We want to offer a tracked, remote-controlled demolition robot to contractors who strip out kitchens, basements and plant rooms. Today they send people in with hand breakers, and dust, vibration and falling concrete keep stopping the job. The operator should stand well clear, with a radio or a cable box. Plan on 60 machines a year and a build cost of about €45,000.

It has to get to the work through a gap 1.2 m wide and 1.7 m high, and fit a goods lift 2.1 m deep that takes 1.25 t, with the machine ready to run. Power is a site socket, 400 V three-phase, 16 A, so count on 7.5 kW. It should drive at 1.5 km/h or better and climb a 10 degree ramp. It carries the breaker we already buy: 50 kg, body 100 mm wide, M16 cross bolts, chisel tip 730 mm from its back end, 20 L/min at 10 MPa. I want the tip at least 3 m from the machine's turning centre, with another 20 kg hanging on it, and at least 100 degrees of swing to each side. It must reach under beams and over sills.

On a flat floor it should start work as soon as it has driven up, over either side. Some customers will want outriggers later, so leave a way to add them. If power fails or a hose bursts, the arm stays where it is. Expect rubble, wet dust and knocks. One person must be able to change a worn piece of track on site with hand tools.

**Design reasoning**

## What the gap, the lift and the socket leave us

I plan for 950 kg dry. The parts add up to about 1,070 kg, so with 50 kg of oil, hoses and cables I design for 1,120 kg, or 11.0 kN.

Two load cases rule: the arm straight out across the tracks with 20 kg on the chisel, and a turn on the spot. The breaker needs oil at 20 L/min, so oil drives everything. A 16 cm³ gear pump at 1,450 rpm gives 23 L/min.

## Choices that set the layout

| Choice | Taken | Rejected, and why |
|---|---|---|
| Arm | three sections | Two sections: 3,000 less 845 of tool and 180 of pivot offset leaves two of 990. Leaning back at 56°, the first puts its elbow at 825 + 990 sin 56° = 1,646, which just fits, but there is no spare reach and no choice of elbow height under a beam. Telescope: dust in the slides |
| Standing | wide tracks and counterweight | Outriggers: set-up at every stop |
| Track drive | rubber tyres inside the track | Sprockets and rollers: more parts, and teeth that pack with rubble |
| Slew bearing | king post in two taper roller bearings | Toothed slewing ring: a costly purchase |
| Oil to the turret | three hose loops | Rotary joint: only needed for endless turning |
| Oil supply | fixed pump, open-centre valves | Variable pump: dearer, and one operator rarely needs it |
| Structure | cut and welded plate | Castings: patterns don't pay at 60 a year |

The cost aim decides the last four.

## Staying upright with the arm out sideways

At full reach across the tracks I estimate the centre of mass 422 mm from the middle. The tyres' centre lines stand at 472, which makes the machine 1,120 wide. The counterweight is 480 × 320 × 100 mm of steel, 120 kg, centred 409 behind the slew axis. With the 20 kg load the machine weighs 1,140 kg. Without the counterweight the centre of mass moves to (1,140 × 422 + 120 × 409) / 1,020 = 520 mm, 48 outside the tyres' centre lines.

The frame spacers are 65 mm long, which leaves a margin of 50 mm: another 1,140 × 50 / 3,032 = 19 kg at the tip uses it up. Spacers of 35 mm would leave 20 mm, and 7 kg would do it. The margin is still thin, so full reach is for slopes up to 2°. Inclination sensors on chassis and arm 1 let the controller limit speed and reach.

## An arm that folds over its own deck

The sections measure 720, 1,100 and 778 between pivots. With arm 1 at 19° above level and arm 2 at 22° below, reach is 180 + 720 cos 19° + 1,100 cos 22° + 778 + 845 = 3,504 mm. Folded, the breaker tucks in under arm 2.

The rear cylinder lifts by pulling. Its bore is 65 and its rod 30, so at 19 MPa it pulls 2,611 mm² × 19 = 49.6 kN. At full reach, arm 1 fully forward, its lever is 118 mm, and 4.9 kN m asks 42 kN, or 16 MPa. The other three cylinders have a bore of 55: they push 45 kN and pull 32 kN at 19 MPa, with the tilt cylinder's push relieved at 14 MPa.

| Axis | Needs, kN m | Has, kN m |
|---|---|---|
| Travel, each motor, turning on the spot | 0.63 | 0.76, peak 0.86 |
| Slew, to 34°/s in one second | 0.86 | 1.5 |
| Arm 1 | 4.9 | 5.4 |
| Arm 2 | 3.6 | 5.2 |
| Arm 3 | 1.6 | 2.5 |
| Tool tilt | 0.55 | 2.3 |

Arm 2 is a 100 × 70 × 10 tube between side plates of 12 mm and forks of 16. Its hardest case is a stalled slew with the tool hanging. I estimate that forks of 12 mm would then bear 300 MPa, and S355 yields at 355. At 16 mm they bear 300 × 12 / 16 = 225 MPa, to be tested.

Every cylinder port carries a leak-free counterbalance valve, so a burst hose doesn't drop the arm. Travel and slew motors have spring-applied brakes.

## Tracks without teeth

Each rear wheel has a 400 cm³ orbital motor on its axle, without a gearbox. At 156°/s on a squeezed tyre radius of 182.5 mm that is 0.50 m/s, or 1.8 km/h.

There are no rollers, so the weight stands on four wheels about 1 m apart. At a friction of 0.5, turning takes 0.5 × 11.0 × 0.5 = 2.75 kN m. Over the 0.944 m between tracks that is 2.9 kN, plus 0.55 kN of rolling drag: 0.63 kN m a motor. On clean, grippy concrete at 0.7 it takes 0.84, too near the peak, so there the operator turns while rolling.

Each track has 24 shoes: rubber on a steel core and two chain links. The front hubs slide 70 mm, which tensions the track and gives enough slack to take a shoe out.

## Turning on a post

The turret's moment of about 5 kN m spreads over 112 mm between bearing mid-planes, so each bearing takes 45 kN. The post is 100 across with a 50 bore: 5 × 10⁶ / 92,000 mm³ = 54 MPa. The motor drives 21 teeth against 81, module 3. A peg and a sector stop the slew at 120° each way.

## Making 60 a year

| Pieces | Material | Process, and what it asks |
|---|---|---|
| Tub, track frames, turret, arms, cradle | S355 | laser-cut or sawn, welded; pin holes finished in line afterwards |
| Tank, hood, covers | S235 | laser-cut and bent; hood in 3 mm, tank in 8 mm |
| Louvre plates | DC01 | punched, with formed louvres |
| Counterweight | S235 | flame-cut and tapped |
| Pins | 42CrMo4 | turned, induction-hardened, ground |
| Bushes | phosphor bronze | turned, pressed in |
| Axles | 42CrMo4 | turned, broached, ground |
| Slew wheel; pinion | 42CrMo4; 16MnCr5 | hobbed and hardened |
| Barrels; glands and pistons | S355; ductile iron | turned; bores honed |
| Rods | S355, rear one 42CrMo4 | ground and chromed |
| Track pads | natural rubber | moulded round welded steel |

Motors, pump, valves, cooler, bearings, seals, switchgear, chain links, tyres and breaker are bought.

## Hoses and the one cable that turns

Three loops run through a four-roller guide on the tank to swivel elbows under the turret. The DN10 hoses need a bend radius of 65 mm, so the loops are left long behind the tank. No 400 V leaves the chassis: one 24 V torsion cable goes up the hollow post.

## Building it, and getting back in

Weldments are finished first. Track frames, hubs and shoes go on the tub, then slew motor, valves, power unit, front wall, tank and cabinet. The slew unit is built on the turret and lowered into mesh on two dowels. Arm, cylinders, hood, breaker and hoses follow. In service, floor hatches open the valve bay, four bolts free the hood, and every arm pin greases through its threaded end.

## Against the brief

| Target | Verdict |
|---|---|
| 1.2 m wide, 1.7 m high | met: 1.12 m and 1.48 m |
| 2.1 m long | met: 1.72 m, about 1.9 m over the hose loops |
| 1.25 t ready to run | met by the parts' sum, 1,120 kg; to be weighed |
| 3 m reach | met: 3.5 m |
| Under beams, over sills | provided for by the three-part arm; to be tested |
| Rubble, wet dust, knocks | provided for by seals, covers and hose sleeves; to be tested |
| 20 kg at full reach | lift not fully shown: 16 of 19 MPa leaves 3 for seal friction, valve losses and back pressure, which must be added up |
| Work over either side, no set-up | by estimate on flat floors, with 50 mm to spare; tipping to be tested |
| 100° swing each way | met: 120° |
| 400 V, 16 A, 7.5 kW | met when lifting at full reach: that would take about 8 kW with a 19 cm³ pump, and takes 8 × 16 / 19 = 6.7 kW with this one. Missed in a stall: 6.7 × 19 / 16 = 8.0 kW at the relief valve, so the pump must come down to 15 cm³, which takes 8.0 × 15 / 16 = 7.5 kW and still gives 22 L/min. Whether a 16 A site breaker bears the motor's direct start is to be worked out |
| 1.5 km/h | met: 1.8 km/h |
| 10° ramp | torque met: (1.9 + 1.1) kN × 0.1825 / 2 = 0.27 kN m a motor; wet tyre grip to be tested |
| Existing breaker | bolts and oil met: eight M16, 23 L/min; the cradle is 100 wide inside for a body of 100, so it still needs a tolerance that lets the body in |
| Arm holds on failure | provided for; to be tested |
| Radio or cable control | provided for |
| Outriggers later | met: pin holes and two oil couplings in front |
| Track repair on site | met: four bolts a shoe |
| €45,000 | not costed; plate, fixed pump, hose loops and catalogue bearings serve it |

Trade-offs I accept:
- The tyres drive by friction and can slip. The brakes hold through them too, so a wet test at 10° must set the track's tension.
- Stability away from level ground depends on the controller, so if a sensor fails, it stops the slew and lets the arm only fold. The performance level of this safety function is still open.
- The welds at arm 2's fork roots are highly stressed and need inspection in service. That doesn't settle their fatigue life: if the sum falls short, the forks must be thicker.
- The king post is ground before it is welded in, so its run-out must be measured afterwards.
- The arm can reach its own chassis, and the operator has to keep it clear.

## Before release

The tests of tipping and of the wet ramp hold up the machine's release. So do the smaller pump, the cradle's tolerance, the safety function's performance level, and the sums for the fork welds' life, the lift's pressure losses, the motor's start and the build cost.

design.py (build123d, millimetres) builds the pieces and their assembly, and ends with product, the parts list, where each made piece names the folder of its shop programs. Its other words: bodies: what moves as one, the first standing still; joins: how the copies of a body hold; joints: a tree, each at 0 in the pose drawn; stops: copies that meet at the end of a range; loops: pins that close a linkage; couples: gears, screws, belts and cables; rolls: how it runs on the floor; cables: drawn only; order: each copy with the way it comes from, and how far; show: about six seconds of the product at work; along: threaded on before the wire is fixed; yearly: how many are made in a year; spec: the ratings, loads, sizes and flows of such a product; drives: what moves each axis; tools: tool points with their payload. Part 1 of 6:

FILE: design.py
"""Tracked remote demolition robot: slewing turret, three-part arm and hydraulic breaker.

Side views are (x, z) with the slew axis at x = 0 and the deck toward -x. A size named ..._Y is a distance from the middle plane.
"""
import math
from collections import namedtuple
from functools import cache

from build123d import *


def polar(origin, length, angle):
    return origin[0] + length * math.cos(math.radians(angle)), origin[1] + length * math.sin(math.radians(angle))


def shifted(origin, offset, angle=0):
    return polar(polar(origin, offset[0], angle), offset[1], angle + 90)


LEAD_IN, EDGE_BREAK = 1, 0.3  # cut edges that a hand meets are broken so much
CLEAR = {4: 4.5, 6: 6.6, 8: 9, 10: 11, 12: 13.5, 16: 17.5}  # ISO 273 clearance holes
RUN_PLAY, SLIP_PLAY, GLUE_PLAY, WELD_PLAY = 0.06, 0.04, 0.1, 0.4
PRESS, CONE_FIT, CUP_FIT = 0.08, 0.02, 0.04  # bearing seats are ground: m6 on shafts, N7 in housings
KEYWAY_PLAY = 0.08  # the hubs that are pushed onto a motor's keyed shaft have the sliding keyway of DIN 6885, D10
BUSH_SHRINK = 0.07  # a bush is bored so much over size, and closes to size when it is pressed in
SPOT_FACE, SPOT_DEPTH = 28, 0.5  # the sealing ring's seat at each mouth of a port M18 x 1.5 in rolled plate, flat-faced as in ISO 9974

# Tracks and wheels
TRACK_Y, SHOES, PITCH = 475, 24, 132
PAD_LENGTH, PAD_WIDTH, LUG_HEIGHT, LUG_THICK, PAD_EDGE = 70, 170, 28, 18, 10
PAD_BACK, PAD_TREAD = 15, 32  # from the pin line to the tyre and to the floor: a new tread stands 18 proud of the links' eyes
PAD_SIPE, PAD_SIPE_Y, PAD_SIPE_SLANT = (58, 6, 6), 42, 25
PAD_TAB = (22, 70)
PAD_GROOVE, PAD_GROOVES = (8, 24), [(-38, 54), (-19, 76), (20, 76)]  # place and length; they grip the tyre's tread, and let the pad cure through
CORE_THICK, CORE_Z, CORE_COVER = 12, (-13, 9), 3  # steel cross bar with a guide horn in each lug
CHAIN_Y, LINK_EYE, LINK_CHEEK, LINK_GAP, LINK_BAR = 53, 28, 12, 11, (20, 16)
REAR_X, REAR_TYRE, FRONT_TYRE, TYRE_WIDTH = 288, 370, 290, 120
TYRE_SQUEEZE = 2.5  # the tensioned track presses so far into the tyres, which are its spring
REAR_RIM, FRONT_RIM, RIM_WALL = 286, 230, 8
REAR_DISC, FRONT_DISC, DISC_THICK, DISC_LIP = 310, 252, 8, (276, 302, 2)
DISC_HOLE, DISC_HOLE_AT, DISC_PLUG = 40, polar((0, 0), 102, 58), (48, 3)
TREAD_BARS, TREAD_GROOVE, TREAD_SLANT = 16, (12, 9), 25
WHEEL_PCD, WHEEL_PILOT, CAP_D, CAP_LENGTH = 96, 60, 46, 8
HUB_FLANGE, HUB_FLANGE_THICK, HUB_D, HUB_LENGTH, HUB_PCD = 150, 18, 100, 127, 125
HUB_BEARING, HUB_SEATS, HUB_WAIST = (50, 80, 20), (43, 95), 70  # taper roller bearing 32010
HUB_SEAL, HUB_NUT, HUB_END_CAP = (60, 80, 8), (50, 70, 11), (80, 8, 2.5)  # lip seal, slotted nut KM10, and the cap that seals an idler's hub inboard
AXLE_START, AXLE_FLANGE, AXLE_FLANGE_Z, AXLE_END, AXLE_BORE_END, AXLE_RELIEF = 9, 124, (133, 147), 165, 69, 42
TRAVEL_SHAFT, TRAVEL_KEY, TRAVEL_MOTOR = 32, (10, 19.3), (108, 182)  # DIN 6885 key 10 x 8
FRAME_THICK, FRAME_BOSS, IDLER_X, IDLER_TRAVEL, IDLER_SLOT = 20, 90, -726, 70, 14.5  # the travel is enough to take a shoe out
FRAME_LAP, FRAME_TOE = 160, 24  # each wheel's plate is welded so far along the beam
BEAM, BEAM_X, BEAM_Z = (60, 100, 6), (-624, 220), 255  # it runs from hub to hub, inboard of the shoes' lugs
BEAM_END, BEAM_PAD = 8, (140, 125, 20)
BEAM_COLLAR, BEAM_COLLAR_X = (12, 8), -24
SPACER, SPACER_LENGTH, SPACER_X, SPACER_Z, SPACER_BOLTS = (120, 80, 8), 65, (-495, -20), 288, (76, 40)
SIDE_BAR, SIDE_BAR_Z = (20, 100), 244  # takes the spacers' moment to the cross walls
TENSION_BLOCK, TENSION_X, TENSION_HEIGHT, TENSION_SCREW = (30, 30, 25), -595, 12, 120

# Chassis
TUB_X, TUB_Y, FLOOR_Z, DECK_Z, TUB_THICK, TUB_BEND = (-590, 132), 200, 222, 522, 8, 18
WALL_THICK, MOTOR_WALL_X, WALL_TOP, WALL_TOP_Y = 20, -167, 573, 166
TOP_THICK, TOP_X, TOP_Y, TOP_BOLT_Y = 15, (-205, 132), 152, (-135, -88, 88, 135)
WHEEL_GAP = (144, 512)  # the slew wheel reaches into the rear wall
DOWEL, DOWEL_Y = (8, 24), 112  # two dowels set the top plate, and with it the slew gears' centre distance
COAMING, COAMING_Y = (35, 3), 124  # keeps rubble and water on the top plate
HATCH, HATCH_OPENING, HATCH_X, HATCH_BOLTS = (94, 340, 4), (74, 290), (-103, 63), (56, 316)  # under the base valve's coils and under its hose ends
TUB_HOLES, CABLE_ROOF, CABLE_ROOF_AT = [(-30, 470), (-90, 470)], (230, 95, 6), (0, 497)  # on the far side
COVER_X, COVER_TOP, COVER_LEAN, COVER_INNER_Y, COVER_SCREW = (-205, 122), 628, 30, 97, 22
SKIN, SKIN_BEND = 3, 4
LID_X, LID_FRONT_Z, LID_LIP, LID_SCREW_Y, LID_SCREW_Z = (-603, -207), 545, (340, 34), (-60, 60), 522
TAB = (28, 30, 6)
FRONT_THICK, FRONT_TOP, FRONT_BOLT_Y, FRONT_BOLT_Z = 10, 536, 174, (265, 415, 495)
INTAKE, INTAKE_PITCH, INTAKE_COUNT = (170, 12), 26, 7
AIR_OUTLET, AIR_OUTLET_X = (220, 12), -285  # the motor's cooling air leaves through the floor
CORNER_BAR, CORNER_BAR_Z = (25, 30), (250, 515)
LEG_THICK, LEG_Y, LEG_TOP, LEG_NOSE, LEG_BOTTOM = 12, (100, 188), (-130, 378), (-185, 285), 235
LEG_WINDOW, LEG_WINDOW_AT, LEG_ROOF_THICK, LEG_ROOF_BEND = (82, 74), (-54, 316), 6, 10
LEG_PIN, LEG_PIN_AT = 30, (-150, 268)  # where outriggers, which this machine doesn't carry, are pinned on
LEG_COUPLINGS = [(-92, -14), (-72, 14)]
LEG_HOSES, LEG_HOSE_HOLE = [(-100, 495), (-146, 478)], 20
LOUVRE_PLATE, LOUVRE_AT, LOUVRE, LOUVRE_PITCH, LOUVRE_SCREWS = (234, 80, 2), (-11, 385), (86, 15, 8), (108, 21), (210, 58)
LOUVRE_DROP, VENT = 10, (190, 42)

# Power unit: motor IEC 132M B5 and pump SAE A
MOTOR_Z, MOTOR_D, MOTOR_LENGTH, MOTOR_FLANGE, MOTOR_PCD, MOTOR_SPIGOT, MOTOR_SHAFT = 385, 262, 395, (300, 14), 265, 230, (38, 80)
MOTOR_HOLE = 14.5  # plain, as in flange FF265 of IEC 60072
BELL_FLANGE, BELL_D, BELL_LENGTH = 18, 220, 140
SAE_PILOT, SAE_BOLTS = 82.55, 106.4
PUMP, PUMP_SHAFT = (88, 110, 110), (19, 44)
HOSE_SLOT, HOSE_SLOT_Z, SUCTION_HOLE, SUCTION_HOLE_AT, AUX_HOLE, AUX_HOLES = (344, 58), 273, 70, (18, 292), 36, [(-160, 345), (152, 490)]
BASE_VALVE, BASE_VALVE_X, BASE_VALVE_BOLTS = (76, 300, 46), -20, 240
BASE_PORT_Y = (-133, -95, -57, 57, 95, 133)  # carry-over, left travel motor, right travel motor, return
BASE_TOP_PORTS = [(20, -138), (-24, -140), (-24, -118), (-28, 117), (-28, 141)]  # from the pump, to the leg couplings, to the slew motor
LEVEL_SENSOR, SENSOR_SCREWS, SLOPE_SENSOR_AT, ARM_SENSOR_AT = (64, 36, 18), 48, (60, 462), (190, 0)  # on the far side of the tub and of arm 1
INLET_AT, CONTROL_INLET_AT, WALL_EARTH_AT = (-170, 452), (-166, 540), (-165, 390)

# Rear housing, which is the oil tank
TANK_END, TANK_Y, TANK_Z, TANK_THICK, TANK_BEND = 425, 150, (308, 672), 8, 12
TANK_EAR_Y, TANK_EAR_Z, TANK_EAR = 170, (340, 500), 20
SOCKET, SOCKET_THREAD, SOCKET_SPIGOT, GAUGE_AT = (76, 14), 42, 56, (256, 619)
FILTER_AT, FILTER_HOLE, FILTER_BOLTS, FILTER_TURN, SWITCH_AT = (345, 96), 68, 92, -45, (397, 126)  # beside the hose guide, out of the hoses' sweep
STRAINER_AT = (275, 0)  # in the floor
HAND_HOLE, TANK_LID, TANK_LID_AT, TANK_LID_BOLTS, GASKET = (138, 88), (190, 140, 5), (240, -72), (166, 116), (2, 1.6)  # the gasket free and squeezed
LEG_PAD, LEG_PAD_AT, LEG_PAD_BOLTS = (78, 116, 20), (336, 552), (36, 78)
LEDGE, LEDGE_AT = (120, 25, 25), (342, 400)
GRIP_EYE, GRIP_EYE_AT, GRIP_THIMBLE = (44, 36, 8), (162, 600), (13, 28, 8)
HOOK_D, HOOK_BEND, HOOK_LEGS, HOOK_AT = 12, 24, (70, 140), (352, -95)
GUIDE, GUIDE_WALL, GUIDE_AT, GUIDE_FOOT, GUIDE_BOLTS = (64, 140, 92), 4, (388, -20), 19, 50  # the hose loops run through it on four rollers
ROLLER, ROLLER_PIN, ROLLER_GAP = 30, 8, 1
ANCHOR, ANCHOR_Y, ANCHOR_Z, ANCHOR_TURN = (42, 40, 20), 36, 510, -60  # where two of the loops begin
SHELF, SHELF_THICK = (260, 145), 8  # on the far side

# Slew
COLUMN_D, COLUMN_TOP, HOUSING_FLANGE, HOUSING_FLANGE_THICK, HOUSING_SPIGOT, HOUSING_BOTTOM = 184, 735, 236, 16, 170, 562
HOUSING_PCD, HOUSING_BOLTS, HOUSING_WAIST = 210, 8, 128
UPPER_BEARING, LOWER_BEARING, UPPER_Z, LOWER_Z = (100, 150, 32), (90, 140, 32), 690, 610  # taper roller bearings 32020 and 32018
SLEW_SEAL, LOWER_SEAL, POST_NUT = (120, 150, 12), (110, 140, 12), (80, 105, 15)  # lip seals and slotted nut KM16
SETTING_RING, POST_WAIST, CONE_PLAY = (90.2, 102, 5), 99, 0.01  # the lower cone is a push fit (h6), so that it comes off again while the ring is ground to suit
HOUSING_NIPPLE_Z, MESH_NIPPLE_AT = 655, (29, 135)
POST_BORE, POST_BOTTOM, LOOM, POST_KEY = 50, 498, 15, (22, 14, 56, 9)  # DIN 6885 key 22 x 14
MODULE, WHEEL_TEETH, PINION_TEETH, BACKLASH, PRESSURE_ANGLE = 3, 81, 21, 0.15, 20
GEAR_Z, GEAR_WIDTH, GEAR_HUB, GEAR_BORE, GEAR_FIT, GEAR_KEY_TO = 518, 40, (LOWER_SEAL[0], 60), 85, 0.04, 47.9
GEAR_HUB_CONE = (104.5, 7)  # the hub goes in against the lower seal's lip, on a lead-in to ISO 6194-1
PINION_BEARING, PINION_WIDTH, SLEW_SHAFT, SLEW_KEY = 67, 42, 32, (10, 19.3)  # DIN 6885 key 10 x 8
SLEW_MOTOR, SLEW_NECK, SLEW_MOTOR_TURN = (98, 205), (87, 32), -45
BRACKET_Z, BRACKET_THICK, BRACKET_CORNERS = 500, 12, [(-5, 95), (60, 32)]
SLEW_RANGE, STOP_RADIUS, STOP_PEG, PEG_SHANK, STOP_SECTOR = 120, 100, (28, 13), (20, 35), (87, 117, 12)
SLOW_HOLE, SLOW_RADIUS, SLOW_BEARING, SLOW_ANGLE, SWITCH_GAP = 25, 80, 35, 113, 2  # over the last 15 degrees a hole in the wheel stands over the slew switch

# Turret
BASE_Z, BASE_THICK, BASE_X, BASE_Y, SKIRT_THICK = 775, 20, (-130, 140), 85, 15
TONGUE, SWIVEL_X, SWIVEL, SWIVEL_STEP = (268, 50), (162, 202, 246), (24, 24, 14, 45), 22  # the slew's hoses hang from a tongue of the base, each in a layer of its own
CHEEK_THICK, CHEEK_END, CHEEK_NOSE, CHEEK_TOP = 20, 300, 42, 168
CHEEK_WINDOW, CHEEK_WINDOW_AT = (62, 66), (-38, 55)
ARM1_RANGE, ARM_STOP_THICK, ARM_STOP_FACE, ARM_STOP_JAWS = 105, 20, 40, ((-92, 740), (-70, 793))  # the foot of arm 1 lands on two stops
CHEEK_CHIN = [(-174, -15, -22), (-156, -49, 5), (-98, -31, 0)]  # within the stop's outline, it backs the stop and hooks round the base
TRAY_Z, TRAY_THICK, TRAY_GAP = 812, 12, 4
WEIGHT, WEIGHT_BOLT_Y, WEIGHT_TAP = (480, 320, 100), (-200, -130, 130, 200), 34  # counterweight
HOOD_X, HOOD_Y, HOOD_Z, HOOD_CHAMFER, HOOD_KNEE, HOOD_BROW = (30, 462), 250, (812, 1216), 51, 970, 204
HOOD_LOW = 1162  # the far half is lower than the near one
HOOD_SLOT_X, HOOD_SLOT_Y, SLOT_WALL_X, SLOT_WALL_Z, HOSE_GATE = 365, 80, 355, 948, (205, 938)
HOOD_LUG, HOOD_LUG_Y, HOOD_BACK_BOLT_Z = (15, 30, 18), 226, 923
HOOD_VENT, HOOD_VENT_PITCH, HOOD_VENT_COUNT = (200, 10), 20, 12  # in the far side
HOLSTER, HOLSTER_Y, HOLSTER_START = (51, 2.6, 245), -212, 22
ARM_VALVE, ARM_VALVE_AT, ARM_VALVE_BOLTS, ARM_SECTIONS, SECTION_PITCH, ARM_PORT_PITCH = (90, 110, 270), (250, -160), 70, 5, 44, 50
COOLER, COOLER_AT, COOLER_BOLTS, COOLER_PORTS, COOLER_FAN = (230, 60, 270), (237, 212), (-36, 75), (-92, 20), (200, 50, 66)
TRAY_HOLE, FEED_PORT_X, HOSE_HOLE, RETURN_AT = 36, -22, (84, -187), (330, 848)

# Cabinet, on the far side of the tank
CABINET, CABINET_AT, CABINET_WALL, CABINET_FEET, MOUNT = (290, 280, 140), (295, 160), 1.5, (220, 90), (30, 20)
PANEL, PANEL_SCREWS, PANEL_STUD = (266, 256, 2), (242, 232), 10
PANEL_EARTH_AT, EARTH_LUG, LOCK_WASHER = (117, -85), (12, 14, 1), (6.4, 11, 0.7)
RAIL, RAIL_Y, RAIL_SCREWS = (256, 35, 7.5), 62, 246  # top-hat rail EN 60715
BOARD, BOARD_Y, BOARD_SCREWS, STANDOFF = (200, 120, 1.6), -62, (95, 110), 10
GLANDS, TOP_GLAND_AT = [(0, 114), (0, 76), (-40, 76), (-40, 114)], (60, 76)
CABLE_GLAND, SMALL_GLAND = (25, 30, 26, 15), (12, 15, 20, 5)  # thread, across flats, height, bore
STOP_BUTTON_AT, ANTENNA_AT, PANEL_HOLE, DOOR_THICK, DOOR_LIP = (-120, 112), (-60, 112), 22.5, 3, 2
ANTENNA_FOOT, ANTENNA_STUB = (10, 10, 17, 8), (13, 10, 100)  # thread, its length, across flats, height; across at root and tip, height: it stands above the tank and clear under the turret
OUTLETS, OUTLET_PITCH, OUTLET_Y, INLET_Y, SOCKET_HEIGHT = 10, 18, 44, -44, 8  # the board's rows of sockets
INLET_X = {"supply": -75, "stop": -45, "radio": -15, "slope": 9, "phase": 25, "oil": 40, "slew": 56, "pressure": 70, "reach": 83}
MOTOR_BREAKER, CONTACTOR, PHASE_MONITOR, FUSES, SUPPLY = (45, 89, 78), (45, 77, 86), (18, 90, 70), (35, 81, 65), (48, 110, 105)
SAFETY_RELAY, RADIO, UPPER_TIER, CONTACTS_DEPTH, CONTACT_POLES = (18, 90, 90), (23, 90, 70), 15, 35, (14, 20)

# Pivots
J2, ARM1, ARM1_ANGLE, ARM2 = (-180, 825), 720, 56, 1100
REAR_FOOT = (45, 895)
FRONT_FOOT_ON_ARM1 = (-16, 100)
TAIL_ON_ARM2, FRONT_ROD_ON_ARM2, UNDER_FOOT_ON_ARM2 = (107, -25), (-238, -70), (-412, -75)
TILT_FOOT_ON_ARM3, UNDER_ROD_ON_ARM3, J5_ON_ARM3, ARM3_ANGLE, BRIDGE_RISE = (-86, 26), (131, -161), (-155, -762), 76, 100
TILT_ROD_ON_BRIDGE, KNEE_ON_BRIDGE = (-161, -164), (-149, -240)
TOOL_ANGLE, HEEL_ON_TOOL = 7.5, (10, -180)
MAIN_PIN, MAIN_THREAD, MAIN_HEAD, MAIN_WASHER = 35, (30, 2), (50, 8, 41), (31, 56, 4)  # a head: across, high, across its flats
SMALL_PIN, SMALL_THREAD, SMALL_HEAD = 30, (20, 1.5), (38, 6, 32)
KEEPER, KEEPER_GAP, KEEPER_TURN = (8, 20, 6), 0.2, -90  # welded beside a flat of each head, so that the pin turns in its bush only
PIN_CENTRE = (4, 2.5)  # the hole in the head by which a pin is ground between centres
GREASE_WAY, GREASE_CROSS, NIPPLE_THREAD, NIPPLE_DEPTH = 9, 4, 10, 10  # grease nipple DIN 71412 M10 x 1
MAIN_BUSH, SMALL_BUSH, BOSS, THRUST_WASHER = (42, 40), (36, 69), (60, 94), (30, 42, 0.5)  # shim ring DIN 988
BUSH_FLANGE, GREASE_GROOVE = (54, 2), (32, 6)
NARROW_Y, WIDE_Y, LINK_Y, ARM_PLATE, FORK_PLATE, LINK_THICK = 35, 50, 36, 10, 12, 12
COLLAR, COLLAR_SPIGOT, INNER_RING, FLAG = 66, 50, (48, 14.5), (26, 46, 10, 3)

# Arms: outlines run anticlockwise round circles (x, y, radius); a negative radius is a hollow
ARM1_SIDE = [(0, 0, 44), (540, -8, 40), (630, -62, -40), (ARM1, 0, 38), (265, 0, 47), (78, 92, -45), (*FRONT_FOOT_ON_ARM1, 29)]
ARM1_WEB = (700, 6)  # two webs shut the box from boss to boss: they are welded to the upper one, and pass the lower one by a slit that drains the box
ARM1_WEB_ENDS = [(128, -0.8, ARM1_WEB[1]), (197, 1.9, 0)]  # the bearing at which a web meets the upper boss, its slope, and the height from there to its upper face
ARM1_CLAMPS, CLAMP_PLATE = [(330, -8), (376, 38), (348, 38)], (62, 46, 3)
ARM2_TUBE, ARM2_TUBE_X, ARM2_TUBE_Z, ARM2_MITRE = (100, 70, 10), (-993, -78), -3, 40
ARM2_SIDE = [(-630, ARM2_TUBE_Z, 0), (-568, -38, 0), (-455, -76, 30), (-245, -22, 82), (-110, -300, -222), (5, -40, 40), (*TAIL_ON_ARM2, 28), (58, 38, -24), (0, 0, 38), (-68, 88, -68),
             (-272, 16, 0), (-302, 32, 0), (-552, 32, 0)]  # its welds end in a point on the tube's neutral axis
FORK_THICK = 16  # a stalled slew bends arm 2's forks hardest
FORK_ROOT = 140  # so far the fork is as deep as the tube, whose mouth a plate shuts
ARM2_FORK = [(0, 0, 37), (FORK_ROOT, ARM2_TUBE_Z - ARM2_TUBE[1] / 2, 0), (195, -27, 0), (235, ARM2_TUBE_Z, 0), (195, 21, 0), (FORK_ROOT, ARM2_TUBE_Z + ARM2_TUBE[1] / 2, 0)]
ARM2_CLAMPS = [(-200, 14), (-232, -19), (-200, -52), (-280, -82)]
CLAMP, CLAMP_BORE, CLAMP_SCREW = (27, 44, 28), 19, 15
GUARD, GUARD_X = (125, 80, 10), -872
UNION_PLATE, UNION_X, UNION_Z, UNION_Y, UNION_HOLE = (54, 70, 6), -778, (16, -21), 84, 20.5
ARM3_TUBE, ARM3_TUBE_SPAN = (70, 70, 8), (140, 665)
ARM3_DRAIN, ARM3_DRAIN_Z = 10, 15  # the tube is open above and shut by the tip; it drains through its far wall, on the neutral axis
STRAP, STRAP_START = (140, 50, 6), 462
ARM3_HEAD = [(*TILT_FOOT_ON_ARM3, 33), (-135, -135, -90), (-58, -255, 0), (-40, -295, 0), (75, -272, -80), (*UNDER_ROD_ON_ARM3, 34), (0, 0, 42)]
FLAG_TURNS = (10, -42, 165)
TIP_NOSE, TIP_BOSS = 32, 40
BRIDGE = [(0, 0, 30), (-25, -145, 165), (*KNEE_ON_BRIDGE, 27), (-20, -150, -108)]
COUPLER_BAR = (25, 60)

# Cylinders, measured from the foot pin
ROD, BARREL_WALL, EYE_D, EYE_FLAT = 30, 5, 56, 24
BARREL_START, CAP_NOSE, PISTON_LENGTH, GLAND_LENGTHS, GLAND_PITCH = 34, 43, 50, (15, 18, 8), 1.5
SEAM_ROOT, SEAM_BEVELS, SEAM_LAND = 2.5, (2.5, 2), 0.5  # the cap's seam is a V through the whole wall, backed by the spigot; the root run melts the land that the barrel stands on. It bears 50 MPa
GLAND_STEP, SEAL_CONE = 5, 5  # the gland's thread is so much larger than the bore, and a cone of this length and 19 degrees leads the seals in
ROD_THREAD, ROD_SPIGOT, ROD_NECK, ROD_CONE, EYE_BEVEL = (24, 1.5), 30, (21.7, 4.5, 1), (2, 4), 8  # the neck: across, long, corner radius
PISTON_COLLAR, PISTON_FLATS = (7, 8), {55: 41, 65: 50}  # a piston is tightened to 280 N m, which preloads the neck beyond the pull on the rod
CAP_PORT_Z, PORT, PORT_SPIGOT, PORT_THREAD, PORT_WAY = 49, (21, 16), (10, 4), (14, 1.5), 6  # flat-faced port ISO 9974 M14 x 1.5
SEAL_SQUEEZE = 1.2  # on the diameter
PISTON_SEAL, ROD_SEAL, WIPER, O_RING_CORD, SPANNER_HOLE = (5, 8), (36, 7), (38, 5), 2.5, (5, 6)
O_RING_GROOVE, BACK_UP_THICK = (2, 3.2), 1.4  # depth and width; the groove is wider by a back-up ring, which shuts the gap on the O-ring's air side
Ram = namedtuple("Ram", "bore stroke shut barrel gland_z end")


def ram(bore, stroke, shut):
    gland_z = CAP_NOSE + PISTON_LENGTH + stroke
    return Ram(bore, stroke, shut, bore + 2 * BARREL_WALL, gland_z, gland_z + GLAND_LENGTHS[0] + GLAND_LENGTHS[1])


RAM, LIFT_RAM = ram(55, 342, 538), ram(65, 378, 574)  # the ends of the strokes are the arm's stops; the rear cylinder lifts by pulling
HOLDING_VALVE, HOLDING_NOSE, FERRULE, ELBOW, PIPE_BANJO = (48, 30, 24), 34, (21, 30), (24, 26, 62), (24, 26, 36)
PILOT_PORT_Z, PILOT_TURNS = (7, 17), (32, 44)  # two pilot pipes lie along the far side of each barrel

# Holder, cradle and breaker: (along the tool, across it) from the tilt pivot
HOLDER_FACE, HOLDER_THICK, HOLDER_SPAN, HOLDER_WIDTH, HOLDER_BOLTS = 40, 20, (-215, -6), 140, (54, -24, -170)
HOLDER_CHEEK = [(-22, 24, 38), (-85, -62, -62), (*HEEL_ON_TOOL, 30), (HOLDER_FACE, -215, 0), (HOLDER_FACE, 52, 0)]
CRADLE_THICK, CRADLE_SPAN, TOOL_AXIS = 12, (-208, 18), -40
CRADLE_SIDE = [(72, 42), (72, -210), (52, -240, 40), (72, -282, 26), (112, -276, 6), (112, -260, 6), (86, -256, 12), (86, -216, 16), (120, -210, 6), (134, -220, 5), (140, -200, 6),
               (240, -181, 6), (248, -193, 4), (260, -178, 6), (296, -174, 18), (302, -222, 16), (280, -234, 5), (287, -250, 5), (336, -232, 34), (331, -160, 10), (597, -104, 6),
               (602, -117, 5), (664, -119, 26), (662, 38, 16), (622, 38, 6), (615, 27, 6)]
CRADLE_WINDOW, CRADLE_WINDOW_AT = (40, 150), (99, -58)
CRADLE_BOLTS = [(190, 51), (230, 51), (549, 38), (638, 38)]
CRADLE_ACCESS, CRADLE_ACCESS_D = [(575, -40), (608, -19)], 18
CRADLE_RIM, CRADLE_RIMS = (535, 28, 12, 8), [((73, 37), -1.6), ((75, -197), 11)]
CRADLE_RIB, CRADLE_RIB_AT, LOW_RIB, LOW_RIB_AT = (8, 208, 24), (126, -76), (8, 180, 12), (268, -63)
CRADLE_DOUBLER, DOUBLER_THICK = [(150, -166), (262, -144), (262, 26), (150, 29)], 8
BREAKER_START, BREAKER_Z, BREAKER_HEIGHTS, TIE_RODS = 115, (95, 355, 547), (132, 104), (44, 70)  # inside
CHISEL, CHISEL_Z, HAMMER_Z, HAMMER_STROKE, CHISEL_TRAVEL, RETAINER, CHISEL_BUSH = 40, (400, 730), 60, 40, 24, (14, 493, 21), (52, 42, 405)

# Places that follow from the sizes
J3 = polar(J2, ARM1, ARM1_ANGLE)
J4 = shifted(J3, (-ARM2, 0))
J5 = shifted(J4, J5_ON_ARM3)
FRONT_FOOT = shifted(J2, FRONT_FOOT_ON_ARM1, ARM1_ANGLE)
ARM1_WEBS = [(shifted(polar((ARM1, 0), BOSS[0] / 2, bearing), (-ARM1_WEB[0], rise), turn), turn) for bearing, turn, rise in ARM1_WEB_ENDS]
TAIL, FRONT_ROD, UNDER_FOOT = (shifted(J3, p) for p in (TAIL_ON_ARM2, FRONT_ROD_ON_ARM2, UNDER_FOOT_ON_ARM2))
TILT_FOOT, UNDER_ROD = (shifted(J4, p) for p in (TILT_FOOT_ON_ARM3, UNDER_ROD_ON_ARM3))
BRIDGE_PIVOT = polar(J5, BRIDGE_RISE, ARM3_ANGLE)
TILT_ROD, KNEE = (shifted(BRIDGE_PIVOT, p) for p in (TILT_ROD_ON_BRIDGE, KNEE_ON_BRIDGE))
HEEL = shifted(J5, HEEL_ON_TOOL, TOOL_ANGLE)
CYLINDERS = [(REAR_FOOT, TAIL, LIFT_RAM, 0), (FRONT_FOOT, FRONT_ROD, RAM, 180), (UNDER_FOOT, UNDER_ROD, RAM, 180), (TILT_FOOT, TILT_ROD, RAM, 180)]  # foot, rod eye, size, side of the ports
MAIN_GRIP, WIDE_GRIP, NARROW_GRIP = 2 * (WIDE_Y + CHEEK_THICK), 2 * (WIDE_Y + FORK_PLATE), 2 * (LINK_Y + LINK_THICK)
INNER_Y, FLOOR_TOP, REAR_WALL_X, FRONT_X = TUB_Y - TUB_THICK, FLOOR_Z + TUB_THICK, TUB_X[1] - WALL_THICK, TUB_X[0] - FRONT_THICK
BEAM_Y = TUB_Y + SIDE_BAR[0] + SPACER_LENGTH + BEAM_PAD[2]
FRAME_Y = BEAM_Y + BEAM[0]
HUB_Y = FRAME_Y + FRAME_THICK
TOP_Z, TRAY_TOP, MOTOR_X = WALL_TOP + TOP_THICK, TRAY_Z + TRAY_THICK, MOTOR_WALL_X - BELL_FLANGE
PINION_AT = polar((0, 0), MODULE * (WHEEL_TEETH + PINION_TEETH) / 2, PINION_BEARING)
SLEW_SWITCH_AT, WEIGHT_X = polar((0, 0), SLOW_RADIUS, SLOW_BEARING), HOOD_X[1] - SKIN - WEIGHT[2]
HOOD_SLOPE = math.degrees(math.atan2(HOOD_Z[1] - HOOD_KNEE, HOOD_BROW - HOOD_X[0]))
REAR_Z, FRONT_Z = (tyre / 2 - TYRE_SQUEEZE + PAD_BACK + PAD_TREAD for tyre in (REAR_TYRE, FRONT_TYRE))
REAR_WHEEL = (REAR_X, REAR_Z)


def halving(function, low, high):
    """The place between low and high at which a rising function passes zero."""
    for _ in range(40):
        middle = (low + high) / 2
        low, high = (middle, high) if function(middle) < 0 else (low, middle)
    return low


def chain_pins(front_x):
    """The track's pins, a pitch apart, from under the rear wheel round both tyres; and how far the last one overshoots the first, as a share of the bottom run."""
    front = (front_x, FRONT_Z)
    r_rear, r_front = (math.hypot(z - PAD_TREAD, PITCH / 2) for z in (REAR_Z, FRONT_Z))
    top = math.degrees(math.atan2(REAR_Z - FRONT_Z, REAR_X - front_x) + math.acos((r_front - r_rear) / math.dist(front, REAR_WHEEL)))
    a_rear, a_front = -90 + math.degrees(math.asin(PITCH / 2 / r_rear)), 270 - math.degrees(math.asin(PITCH / 2 / r_front))

    def between(a, b, f):
        return a[0] + (b[0] - a[0]) * f, a[1] + (b[1] - a[1]) * f

    def path(s):
        if s < 1:
            return polar(REAR_WHEEL, r_rear, a_rear + (top - a_rear) * s)
        if s < 2:
            return between(polar(REAR_WHEEL, r_rear, top), polar(front, r_front, top), s - 1)
        if s < 3:
            return polar(front, r_front, top + (a_front - top) * (s - 2))
        return between(polar(front, r_front, a_front), path(0), s - 3)

    pins, s = [path(0)], 0
    for _ in range(SHOES):
        s = halving(lambda u: math.dist(path(u), pins[-1]) - PITCH, s, s + 0.5)
        pins.append(path(s))
    return pins, s - 4


FRONT_WHEEL = (halving(lambda x: chain_pins(x)[1], IDLER_X - IDLER_TRAVEL, IDLER_X + IDLER_TRAVEL), FRONT_Z)  # where the tension screw leaves it
PINS = chain_pins(FRONT_WHEEL[0])[0]


# Sketches and sheet-metal features
def outline(corners):
    """A closed outline through corners (x, y) or (x, y, radius)."""
    with BuildSketch() as sketch:
        with BuildLine():
            Polyline(*[c[:2] for c in corners], close=True)
        make_face()
        for c in corners:
            if len(c) > 2:
                fillet(sketch.vertices().sort_by_distance((c[0], c[1], 0))[0], c[2])
    return sketch.sketch


def wrapped(circles):
    """The outline that a band takes round circles (x, y, radius)."""
    following, runs = circles[1:] + circles[:1], []
    for (x0, y0, r0), (x1, y1, r1) in zip(circles, following):
        normal = math.degrees(math.atan2(y1 - y0, x1 - x0) - math.acos((r0 - r1) / math.hypot(x1 - x0, y1 - y0)))
        runs.append((Vector(polar((x0, y0), r0, normal)), Vector(polar((x1, y1), r1, normal))))
    with BuildSketch() as sketch:
        with BuildLine():
            for (start, end), (onward, _), circle in zip(runs, runs[1:] + runs[:1], following):
                Line(start, end)
                if circle[2]:
                    TangentArc(end, onward, tangent=end - start)
        make_face()
    return sketch.sketch


def symmetric(half):
    """Corners of an outline from those on its +x side."""
    return half + [(-c[0], *c[1:]) for c in reversed(half)]


def turned(corners):
    """Half the section of a round piece through corners (diameter, z) or (diameter, z, chamfer)."""
    with BuildSketch() as sketch:
        with BuildLine():
            Polyline(*[(c[0] / 2, c[1]) for c in corners], close=True)
        make_face()
        for c in corners:
            if len(c) > 2:
                chamfer(sketch.vertices().sort_by_distance((c[0] / 2, c[1], 0))[0], c[2])
    return Plane.XZ * sketch.sketch


def ring(bore, outside, length, edge=0.5):
    return turned([(bore, 0, edge), (outside, 0, edge), (outside, length, edge), (bore, length, edge)])


def hollow_section(width, height, wall):
    """Hot-finished hollow section EN 10210."""
    with BuildSketch() as sketch:
        RectangleRounded(width, height, 1.5 * wall)
        RectangleRounded(width - 2 * wall, height - 2 * wall, wall / 2, mode=Mode.SUBTRACT)
    return sketch.sketch


def hexagon(flats):
    with BuildSketch() as sketch:
        RegularPolygon(flats / 2, 6, major_radius=False)
    return sketch.sketch


def gear_outline(teeth):
    pitch, angle = MODULE * teeth / 2, math.radians(PRESSURE_ANGLE)
    base, tip, root = pitch * math.cos(angle), pitch + MODULE, pitch - 1.25 * MODULE

    def flank(radius, turn, side):
        roll = math.acos(min(1, base / radius))
        half = (math.pi * MODULE / 2 - BACKLASH) / (2 * pitch) + math.tan(angle) - angle - math.tan(roll) + roll
        return polar((0, 0), radius, turn + side * math.degrees(half))

    low, step = max(base, root), 360 / teeth
    with BuildSketch() as sketch:
        with BuildLine():
            for turn in (k * step for k in range(teeth)):
                for side in (-1, 1):
                    ThreePointArc(*[flank(r, turn, side) for r in (low, pitch, tip)])
                    if root < base:
                        Line(flank(root, turn, side), flank(base, turn, side))
                Line(flank(tip, turn, -1), flank(tip, turn, 1))
                Line(flank(root, turn, 1), flank(root, turn + step, -1))
        make_face()
    return sketch.sketch


def setback(angle, thickness=SKIN, radius=SKIN_BEND):
    """From a bend's sharp outer corner to where its radius starts."""
    return (radius + thickness) * math.tan(math.radians(angle) / 2)


def bend(panel, start, end, angle, thickness=SKIN, radius=SKIN_BEND):
    """Adds a bend on the edge start-end of a panel, which lies to its right, and gives the plane of the flange: x along the edge, y away from it."""
    a, b = panel.from_local_coords(start), panel.from_local_coords(end)
    axis, up = Axis(a + panel.z_dir * (thickness + radius), b - a), panel.z_dir * thickness
    revolve(Face(Wire.make_polygon([a, b, b + up, a + up])), axis, angle)
    normal = panel.z_dir.rotate(Axis((0, 0, 0), axis.direction), angle)
    return Plane(axis.position - normal * (thickness + radius), x_dir=axis.direction, z_dir=normal)


def break_plate_edges(plate):
    """Breaks the outline, slots and windows on both faces of a flat blank that is brushed by hand."""
    underside, *_, top = plate.faces().sort_by(Axis.Z)
    chamfer([edge for face in (underside, top) for edge in [*face.outer_wire().edges(), *openings(face)]], EDGE_BREAK)


def break_bent_edges(sheet, thickness):
    """The same on bent sheet, panel by panel."""
    cuts = sheet.faces().filter_by(lambda face: any(math.isclose(edge.length, thickness, abs_tol=0.001) for edge in face.edges()))
    panels, rim = (sheet.faces() - cuts).filter_by(GeomType.PLANE).sort_by(SortBy.AREA), set(cuts.edges())
    if slots := [edge for panel in panels for edge in openings(panel)]:
        chamfer(slots, EDGE_BREAK)
    for panel in panels:
        for edge in panel.outer_wire().edges().filter_by(GeomType.LINE).filter_by(lambda edge: edge in rim):
            extrude(Plane(edge @ 0, x_dir=panel.normal_at(), z_dir=edge % 0) * outline(circle_of(2 * EDGE_BREAK, 4, 0)), edge.length, mode=Mode.SUBTRACT)


def openings(face):
    """The edges of its slots and windows, without the round holes."""
    return [edge for wire in face.inner_wires() for edge in wire.edges() if not edge.is_closed]


def strip(length, width):
    return outline([(0, 0), (length, 0), (length, width), (0, width)])


def grid(x, y, centre=(0, 0)):
    """Four places, x by y apart."""
    return [(centre[0] + i * x / 2, centre[1] + j * y / 2) for i in (-1, 1) for j in (-1, 1)]


def circle_of(diameter, count=4, start=45):
    return [polar((0, 0), diameter / 2, start + k * 360 / count) for k in range(count)]


def row(pitch, count):
    return [pitch * (k - (count - 1) / 2) for k in range(count)]


UPWARD = (Align.CENTER, Align.CENTER, Align.MIN)
DOWNWARD = (Align.CENTER, Align.CENTER, Align.MAX)
SPACER_HOLES = [p for x in SPACER_X for p in grid(*SPACER_BOLTS, (x, SPACER_Z))]
TOP_HOLES = [(x + WALL_THICK / 2, y) for x in (MOTOR_WALL_X, REAR_WALL_X) for y in TOP_BOLT_Y]
DOWEL_HOLES = [(MOTOR_WALL_X + WALL_THICK / 2, -DOWEL_Y), (REAR_WALL_X + WALL_THICK / 2, DOWEL_Y)]
HATCH_HOLES = [p for x in HATCH_X for p in grid(*HATCH_BOLTS, (x, 0))]
TANK_LID_HOLES = [(x, y) for x in row(TANK_LID_BOLTS[0] / 2, 3) for y in row(TANK_LID_BOLTS[1], 2)]
TANK_HOLES = [(s * TANK_EAR_Y, z) for s in (-1, 1) for z in TANK_EAR_Z]
FRONT_HOLES = [(s * FRONT_BOLT_Y, z) for s in (-1, 1) for z in FRONT_BOLT_Z]
CRADLE_HOLES = [(s, TOOL_AXIS + side * t) for s, t in CRADLE_BOLTS for side in (-1, 1)]
HOLDER_HOLES = [(s * HOLDER_BOLTS[0] / 2, t) for s in (-1, 1) for t in HOLDER_BOLTS[1:]]
SLEW_MOTOR_HOLES = [polar(PINION_AT, s * SAE_BOLTS / 2, SLEW_MOTOR_TURN) for s in (-1, 1)]
ARM_VALVE_HOLES = [(ARM_VALVE_AT[0], ARM_VALVE_AT[1] + y) for y in row(ARM_VALVE_BOLTS, 2)]
TRAY_HOLES = [(ARM_VALVE_AT[0] + FEED_PORT_X, ARM_VALVE_AT[1]), *[(COOLER_AT[0] + x, COOLER_AT[1]) for x in COOLER_PORTS], HOSE_HOLE]
COOLER_HOLES = [(COOLER_AT[0] + x, COOLER_AT[1]) for x in COOLER_BOLTS]
WEIGHT_HOLES = [(WEIGHT_X + WEIGHT[2] / 2, y) for y in WEIGHT_BOLT_Y]
SENSOR_HOLES = [(x, 0) for x in row(SENSOR_SCREWS, 2)]
FILTER_HOLES = circle_of(FILTER_BOLTS, 2, FILTER_TURN)
GUIDE_HOLES = [(-(GUIDE[0] + GUIDE_FOOT) / 2, y) for y in row(GUIDE_BOLTS, 2)]
BOARD_HOLES = [(x, y) for x in row(BOARD_SCREWS[0], 3) for y in row(BOARD_SCREWS[1], 2)]
MOUNT_HOLES = grid(*CABINET_FEET, (CABINET_AT[0], CABINET_AT[1] + CABINET[2] / 2))
COVER_SCREW_X = (MOTOR_WALL_X - TAB[0] / 2, REAR_WALL_X - TAB[0] / 2)
CLAMP_TURNS = (0, 0, 0, 180)  # the lowest clamp has its screw above the hose


def clamp_screws(clamps):
    return [polar(p, CLAMP_SCREW, turn - 90) for p, turn in zip(clamps, CLAMP_TURNS)]


# Chassis
def make_tub(as_cut=False):
    back, length = setback(90, TUB_THICK, TUB_BEND), TUB_X[1] - TUB_X[0]
    half = TUB_Y - back
    with BuildPart() as tub:
        extrude(outline([(TUB_X[0], -half), (TUB_X[1], -half), (TUB_X[1], half), (TUB_X[0], half)]), TUB_THICK)
        for start, end in (((TUB_X[0], half), (TUB_X[1], half)), ((TUB_X[1], -half), (TUB_X[0], -half))):
            side = bend(Plane.XY, start, end, 90, TUB_THICK, TUB_BEND)
            extrude(side * strip(length, DECK_Z - FLOOR_Z - back), TUB_THICK)
        with BuildSketch(Plane.XZ.shift_origin((0, 0, -FLOOR_Z))):
            with Locations(*SPACER_HOLES):
                Circle(CLEAR[16] / 2)
            with Locations(*grid(*LOUVRE_SCREWS, LOUVRE_AT)):
                Circle(3)
            with Locations((LOUVRE_AT[0], LOUVRE_AT[1] - LOUVRE_DROP)):
                RectangleRounded(*VENT, 10)
        extrude(amount=TUB_Y, both=True, mode=Mode.SUBTRACT)
        with BuildSketch(Plane.XZ.shift_origin((0, 0, -FLOOR_Z))):
            with Locations(*TUB_HOLES):
                Circle(AUX_HOLE / 2)
            with Locations(SLOPE_SENSOR_AT), Locations(*SENSOR_HOLES):
                Circle(3)
        extrude(amount=-TUB_Y, mode=Mode.SUBTRACT)
        with BuildSketch():
            with Locations(*[(x, 0) for x in HATCH_X]):
                RectangleRounded(*HATCH_OPENING, 12)
            with Locations((AIR_OUTLET_X, 0)), GridLocations(INTAKE_PITCH, 0, INTAKE_COUNT, 1):
                SlotOverall(*AIR_OUTLET, rotation=90)
        extrude(amount=TUB_THICK, mode=Mode.SUBTRACT)
        with Locations(*HATCH_HOLES):
            Hole(4)
        with Locations(*[(BASE_VALVE_X, y) for y in row(BASE_VALVE_BOLTS, 2)]):
            Hole(CLEAR[10] / 2)
        if not as_cut:
            break_bent_edges(tub, TUB_THICK)
    return tub.part


def rounded_plate(length, width, thickness, corner):
    """Adds a plate with round corners."""
    with BuildSketch() as sketch:
        RectangleRounded(length, width, corner)
    extrude(sketch.sketch, thickness)


def make_floor_hatch(as_cut=False):
    with BuildPart() as hatch:
        rounded_plate(*HATCH, 10)
        with Locations(*grid(*HATCH_BOLTS)):
            Hole(CLEAR[8] / 2)
        if not as_cut:
            break_plate_edges(hatch)
    return hatch.part


def ledge_outline(length, width, corner):
    """Of a plate that is welded on by its edge y = 0."""
    return outline(symmetric([(length / 2, 0), (length / 2, width, corner)]))


def make_cable_roof():
    with BuildPart() as roof:
        extrude(ledge_outline(*CABLE_ROOF[:2], 20), CABLE_ROOF[2])
    return roof.part


def make_side_bar():
    with BuildPart() as bar:
        with Locations((TUB_X[0], SIDE_BAR_Z)):
            Box(TUB_X[1] - TUB_X[0], SIDE_BAR[1], SIDE_BAR[0], align=(Align.MIN, Align.MIN, Align.MIN))
        with Locations(*SPACER_HOLES):
            Hole(CLEAR[16] / 2)
    return bar.part


def cross_wall():
    """The outline of a wall across the tub, with its corners clear of the bends."""
    corner = TUB_BEND
    return outline(symmetric([(INNER_Y - corner, FLOOR_TOP), (INNER_Y, FLOOR_TOP + corner), (INNER_Y, DECK_Z + 6), (WALL_TOP_Y, WALL_TOP)]))


WALL_EDGE, WALL_TAP_DEPTH = Plane((0, WALL_TOP, WALL_THICK / 2), z_dir=(0, 1, 0), x_dir=(1, 0, 0)), 26

def top_edge_holes(dowel_y):
    with Locations(WALL_EDGE):
        with Locations(*[(y, 0) for y in TOP_BOLT_Y]):
            Hole(5, WALL_TAP_DEPTH)
        with Locations((dowel_y, 0)):
            Hole(DOWEL[0] / 2, DOWEL[1] / 2 + 4)


def make_motor_wall():
    with BuildPart() as wall:
        extrude(cross_wall(), WALL_THICK)
        with Locations((0, MOTOR_Z)):
            Hole(BELL_D / 2 + 3)
            with Locations(*circle_of(MOTOR_PCD)):
                Hole(CLEAR[12] / 2)
        with Locations(*AUX_HOLES):
            Hole(AUX_HOLE / 2)
        top_edge_holes(DOWEL_HOLES[0][1])
    return wall.part


def make_rear_wall(as_cut=False):
    with BuildPart() as wall:
        extrude(cross_wall(), WALL_THICK)
        with BuildSketch():
            with Locations((0, HOSE_SLOT_Z)):
                SlotOverall(*HOSE_SLOT)
            with Locations((0, WALL_TOP)):
                RectangleRounded(WHEEL_GAP[0], 2 * (WALL_TOP - WHEEL_GAP[1]), 5)
        extrude(amount=WALL_THICK, mode=Mode.SUBTRACT)
        with Locations(SUCTION_HOLE_AT):
            Hole(SUCTION_HOLE / 2)
        with Locations(*TANK_HOLES):
            Hole(6)
        with Locations(INLET_AT):
            Hole(12)
        with Locations(CONTROL_INLET_AT):
            Hole(8)
        with Locations(WALL_EARTH_AT):
            Hole(3)
        top_edge_holes(DOWEL_HOLES[1][1])
        if not as_cut:
            break_plate_edges(wall)
    return wall.part


def make_corner_bar():
    with BuildPart() as bar:
        Box(CORNER_BAR_Z[1] - CORNER_BAR_Z[0], CORNER_BAR[1], CORNER_BAR[0], align=(Align.MIN, Align.MIN, Align.MIN))
        with Locations(*[(z - CORNER_BAR_Z[0], INNER_Y - FRONT_BOLT_Y) for z in FRONT_BOLT_Z]):
            Hole(5)
    return bar.part


def make_slew_bracket():
    front, side = BRACKET_CORNERS
    with BuildPart() as bracket:
        extrude(outline([(*front, 20), (*side, 20), (REAR_WALL_X, side[1]), (REAR_WALL_X, INNER_Y), (front[0], INNER_Y)]), BRACKET_THICK)
        with Locations(PINION_AT):
            Hole(SAE_PILOT / 2)
        with Locations(*SLEW_MOTOR_HOLES):
            Hole(CLEAR[12] / 2)
        with Locations(SLEW_SWITCH_AT):
            Hole(6)
    return bracket.part


def make_cover_tab():
    with BuildPart() as tab:
        Box(*TAB, align=UPWARD)
        Hole(3)
    return tab.part


def make_front_wall():
    with BuildPart() as wall:
        extrude(outline(symmetric([(TUB_Y, FLOOR_Z, TUB_BEND + TUB_THICK), (TUB_Y, DECK_Z - 6), (TUB_Y - 16, FRONT_TOP)])), FRONT_THICK)
        with BuildSketch(), Locations((0, MOTOR_Z)), GridLocations(0, INTAKE_PITCH, 1, INTAKE_COUNT):
            SlotOverall(*INTAKE)
        extrude(amount=FRONT_THICK, mode=Mode.SUBTRACT)
        with Locations(*FRONT_HOLES):
            Hole(CLEAR[10] / 2)
        with Locations(*LEG_HOSES):
            Hole(LEG_HOSE_HOLE / 2)
        with Locations(*[(y, LID_SCREW_Z) for y in LID_SCREW_Y]):
            Hole(3)
    return wall.part


def make_leg_cheek():
    with BuildPart() as cheek:
        extrude(outline([(0, LEG_BOTTOM), (0, LEG_TOP[1]), (*LEG_TOP, 16), (*LEG_NOSE, 16), (LEG_NOSE[0], LEG_BOTTOM, 16)]), LEG_THICK)
        with BuildSketch(), Locations(LEG_WINDOW_AT):
            RectangleRounded(*LEG_WINDOW, 8)
        extrude(amount=LEG_THICK, mode=Mode.SUBTRACT)
        with Locations(LEG_PIN_AT):
            Hole(LEG_PIN / 2)
    return cheek.part


def make_leg_roof():
    angle = math.degrees(math.atan2(LEG_TOP[1] - LEG_NOSE[1], LEG_TOP[0] - LEG_NOSE[0]))
    back, half = setback(angle, LEG_ROOF_THICK, LEG_ROOF_BEND), (LEG_Y[1] - LEG_Y[0] - LEG_THICK) / 2
    edge = LEG_TOP[0] + back
    with BuildPart() as roof:
        extrude(outline([(edge, -half), (0, -half), (0, half), (edge, half)]), LEG_ROOF_THICK)
        nose = bend(Plane.XY, (edge, -half), (edge, half), angle, LEG_ROOF_THICK, LEG_ROOF_BEND)
        extrude(nose * strip(2 * half, math.dist(LEG_TOP, LEG_NOSE) - 2 * back), LEG_ROOF_THICK)
        with Locations(*LEG_COUPLINGS):
            Hole(PORT_THREAD[0] / 2)
    return roof.part


def make_top_plate():
    with BuildPart() as plate:
        extrude(outline([(TOP_X[0], -TOP_Y, 8), (TOP_X[1], -TOP_Y, 8), (TOP_X[1], TOP_Y, 8), (TOP_X[0], TOP_Y, 8)]), TOP_THICK)
        Hole(HOUSING_SPIGOT / 2)
        with Locations(*circle_of(HOUSING_PCD, HOUSING_BOLTS, 180 / HOUSING_BOLTS)):
            Hole(6)
        with Locations(*TOP_HOLES):
            Hole(CLEAR[10] / 2)
        with Locations(*DOWEL_HOLES):
            Hole(DOWEL[0] / 2)
        with Locations(MESH_NIPPLE_AT):
            Hole(NIPPLE_THREAD / 2)
    return plate.part


def make_coaming():
    """One half, lying on its long leg, with its outer corner on the y axis."""
    (height, thick), back = COAMING, setback(90)
    with BuildPart() as coaming:
        extrude(Pos(back, -height / 2) * strip(REAR_WALL_X - TOP_X[0] - back, height), thick)
        extrude(bend(Plane.XY, (back, -height / 2), (back, height / 2), 90) * strip(height, COAMING_Y - back), thick)
    return coaming.part


def make_stop_sector():
    (inner, outer, thick), angle = STOP_SECTOR, 180 - SLEW_RANGE
    apex = (STOP_PEG[0] / 2 / math.sin(math.radians(angle)), 0)
    with BuildPart() as sector:
        with BuildSketch():
            Circle(outer)
            Circle(inner, mode=Mode.SUBTRACT)
            add(outline([apex, polar(apex, 3 * outer, -angle), polar(apex, 3 * outer, angle)]), mode=Mode.INTERSECT)
        extrude(amount=thick)
    return sector.part


COVER_SLANT = (COVER_TOP - DECK_Z) / math.cos(math.radians(COVER_LEAN))
COVER_TOP_Y = TUB_Y - COVER_SLANT * math.sin(math.radians(COVER_LEAN))
COVER_FOOT = SKIN * math.tan(math.radians(COVER_LEAN))  # its inner edge stands on the tub
LID_SLOPE = math.degrees(math.atan2(COVER_TOP - LID_FRONT_Z, LID_X[1] - LID_X[0]))


def make_side_cover(as_cut=False):
    angle, half = 90 - COVER_LEAN, (COVER_X[1] - COVER_X[0]) / 2
    edge = COVER_SLANT - setback(angle)
    with BuildPart() as cover:
        extrude(outline([(-half, COVER_FOOT, 4), (half, COVER_FOOT, 4), (half, edge), (-half, edge)]), SKIN)
        top = bend(Plane.XY, (-half, edge), (half, edge), angle)
        extrude(top * strip(2 * half, COVER_TOP_Y - COVER_INNER_Y - setback(angle)), SKIN)
        with Locations(*[(x, COVER_SCREW) for x in row(COVER_SCREW_X[1] - COVER_SCREW_X[0], 2)]):
            Hole(CLEAR[6] / 2)
        if not as_cut:
            break_bent_edges(cover, SKIN)
    return cover.part


def make_deck_lid(as_cut=False):
    """Lies face down, from its rear edge along +x."""
    lean, slope = math.radians(COVER_LEAN), math.radians(LID_SLOPE)
    length, low = (LID_X[1] - LID_X[0]) / math.cos(slope), (LID_FRONT_Z - DECK_Z) / math.cos(lean)
    nose_y = TUB_Y - low * math.sin(lean)
    angle, edge = math.degrees(math.acos(math.cos(slope) * math.sin(lean))), math.hypot(length, nose_y - COVER_TOP_Y)
    skew, splay = math.asin((COVER_SLANT - low) / edge), math.degrees(math.atan2(nose_y - COVER_TOP_Y, length))
    back, lip_back, lip = setback(angle), setback(90 - LID_SLOPE), LID_LIP[0] / 2
    rear = polar((0, COVER_TOP_Y), back, splay - 90)
    run = (length - lip_back - rear[0]) / math.cos(math.radians(splay))
    nose = polar(rear, run, splay)
    slant = COVER_SLANT - COVER_FOOT
    feet = [(run, slant / math.cos(skew) - run * math.tan(skew) - back), (slant * math.sin(skew), slant * math.cos(skew) - back)]
    with BuildPart() as lid:
        extrude(outline([(rear[0], -rear[1]), (nose[0], -nose[1]), nose, rear]), SKIN)
        side = bend(Plane.XY, rear, nose, angle)
        extrude(side * outline([(0, 0), (run, 0), *feet]), SKIN)
        side = bend(Plane.XY, (nose[0], -nose[1]), (rear[0], -rear[1]), angle)
        extrude(side * outline([(run, 0), (0, 0), *[(run - u, v) for u, v in feet]]), SKIN)
        front = bend(Plane.XY, (nose[0], lip), (nose[0], -lip), 90 - LID_SLOPE)
        extrude(front * outline([(0, 0), (2 * lip, 0), (2 * lip, LID_LIP[1] - lip_back, 6), (0, LID_LIP[1] - lip_back, 6)]), SKIN)
        with Locations(front), Locations(*[(lip + y, LID_FRONT_Z - LID_SCREW_Z - lip_back) for y in LID_SCREW_Y]):
            Hole(CLEAR[6] / 2, 2 * SKIN)
        if not as_cut:
            break_bent_edges(lid, SKIN)
    return lid.part


LOUVRES = grid(*LOUVRE_PITCH, (0, -LOUVRE_DROP))


def make_louvre_plate():
    (length, width, height), thick = LOUVRE, LOUVRE_PLATE[2]
    with BuildPart() as plate:
        with BuildSketch():
            RectangleRounded(*LOUVRE_PLATE[:2], 0.5)
        extrude(amount=thick)
        for z, mode in ((thick, Mode.ADD), (0, Mode.SUBTRACT)):
            with Locations(*[Location((x, y - width / 2, z), (90, 0, 0)) for x, y in LOUVRES]):
                Wedge(length, height, width, height, width, length - height, width, align=(Align.CENTER, Align.MIN, Align.MAX), mode=mode)
        with Locations(*grid(*LOUVRE_SCREWS)):
            Hole(CLEAR[6] / 2)
    return plate.part


# Tank
TANK_START = TUB_X[1] + TANK_THICK
TANK_INNER = (TANK_END - TANK_START - TANK_THICK, TANK_Y - TANK_THICK)


def tank_half(side, as_cut):
    """Half of the back, which lies on z = 0 with the height along y, and one side."""
    back, height = setback(90, TANK_THICK, TANK_BEND), TANK_Z[1] - TANK_Z[0] - TANK_THICK
    edge = [(side * (TANK_Y - back), y) for y in (height, 0)[::side]]
    with BuildPart() as half:
        extrude(outline([*edge, (0, edge[1][1]), (0, edge[0][1])][::-1]), TANK_THICK)
        extrude(bend(Plane.XY, *edge, 90, TANK_THICK, TANK_BEND) * strip(height, TANK_END - TANK_START - back), TANK_THICK)
        if side > 0:
            with Locations(Plane((TANK_Y, GAUGE_AT[1] - TANK_Z[0], TANK_END - GAUGE_AT[0]), z_dir=(1, 0, 0))):
                Hole((SOCKET_SPIGOT + WELD_PLAY) / 2, 2 * TANK_THICK)
        if not as_cut:
            break_bent_edges(half, TANK_THICK)
    return half.part


def make_tank_near(as_cut=False):
    return tank_half(1, as_cut)


def make_tank_far(as_cut=False):
    return tank_half(-1, as_cut)
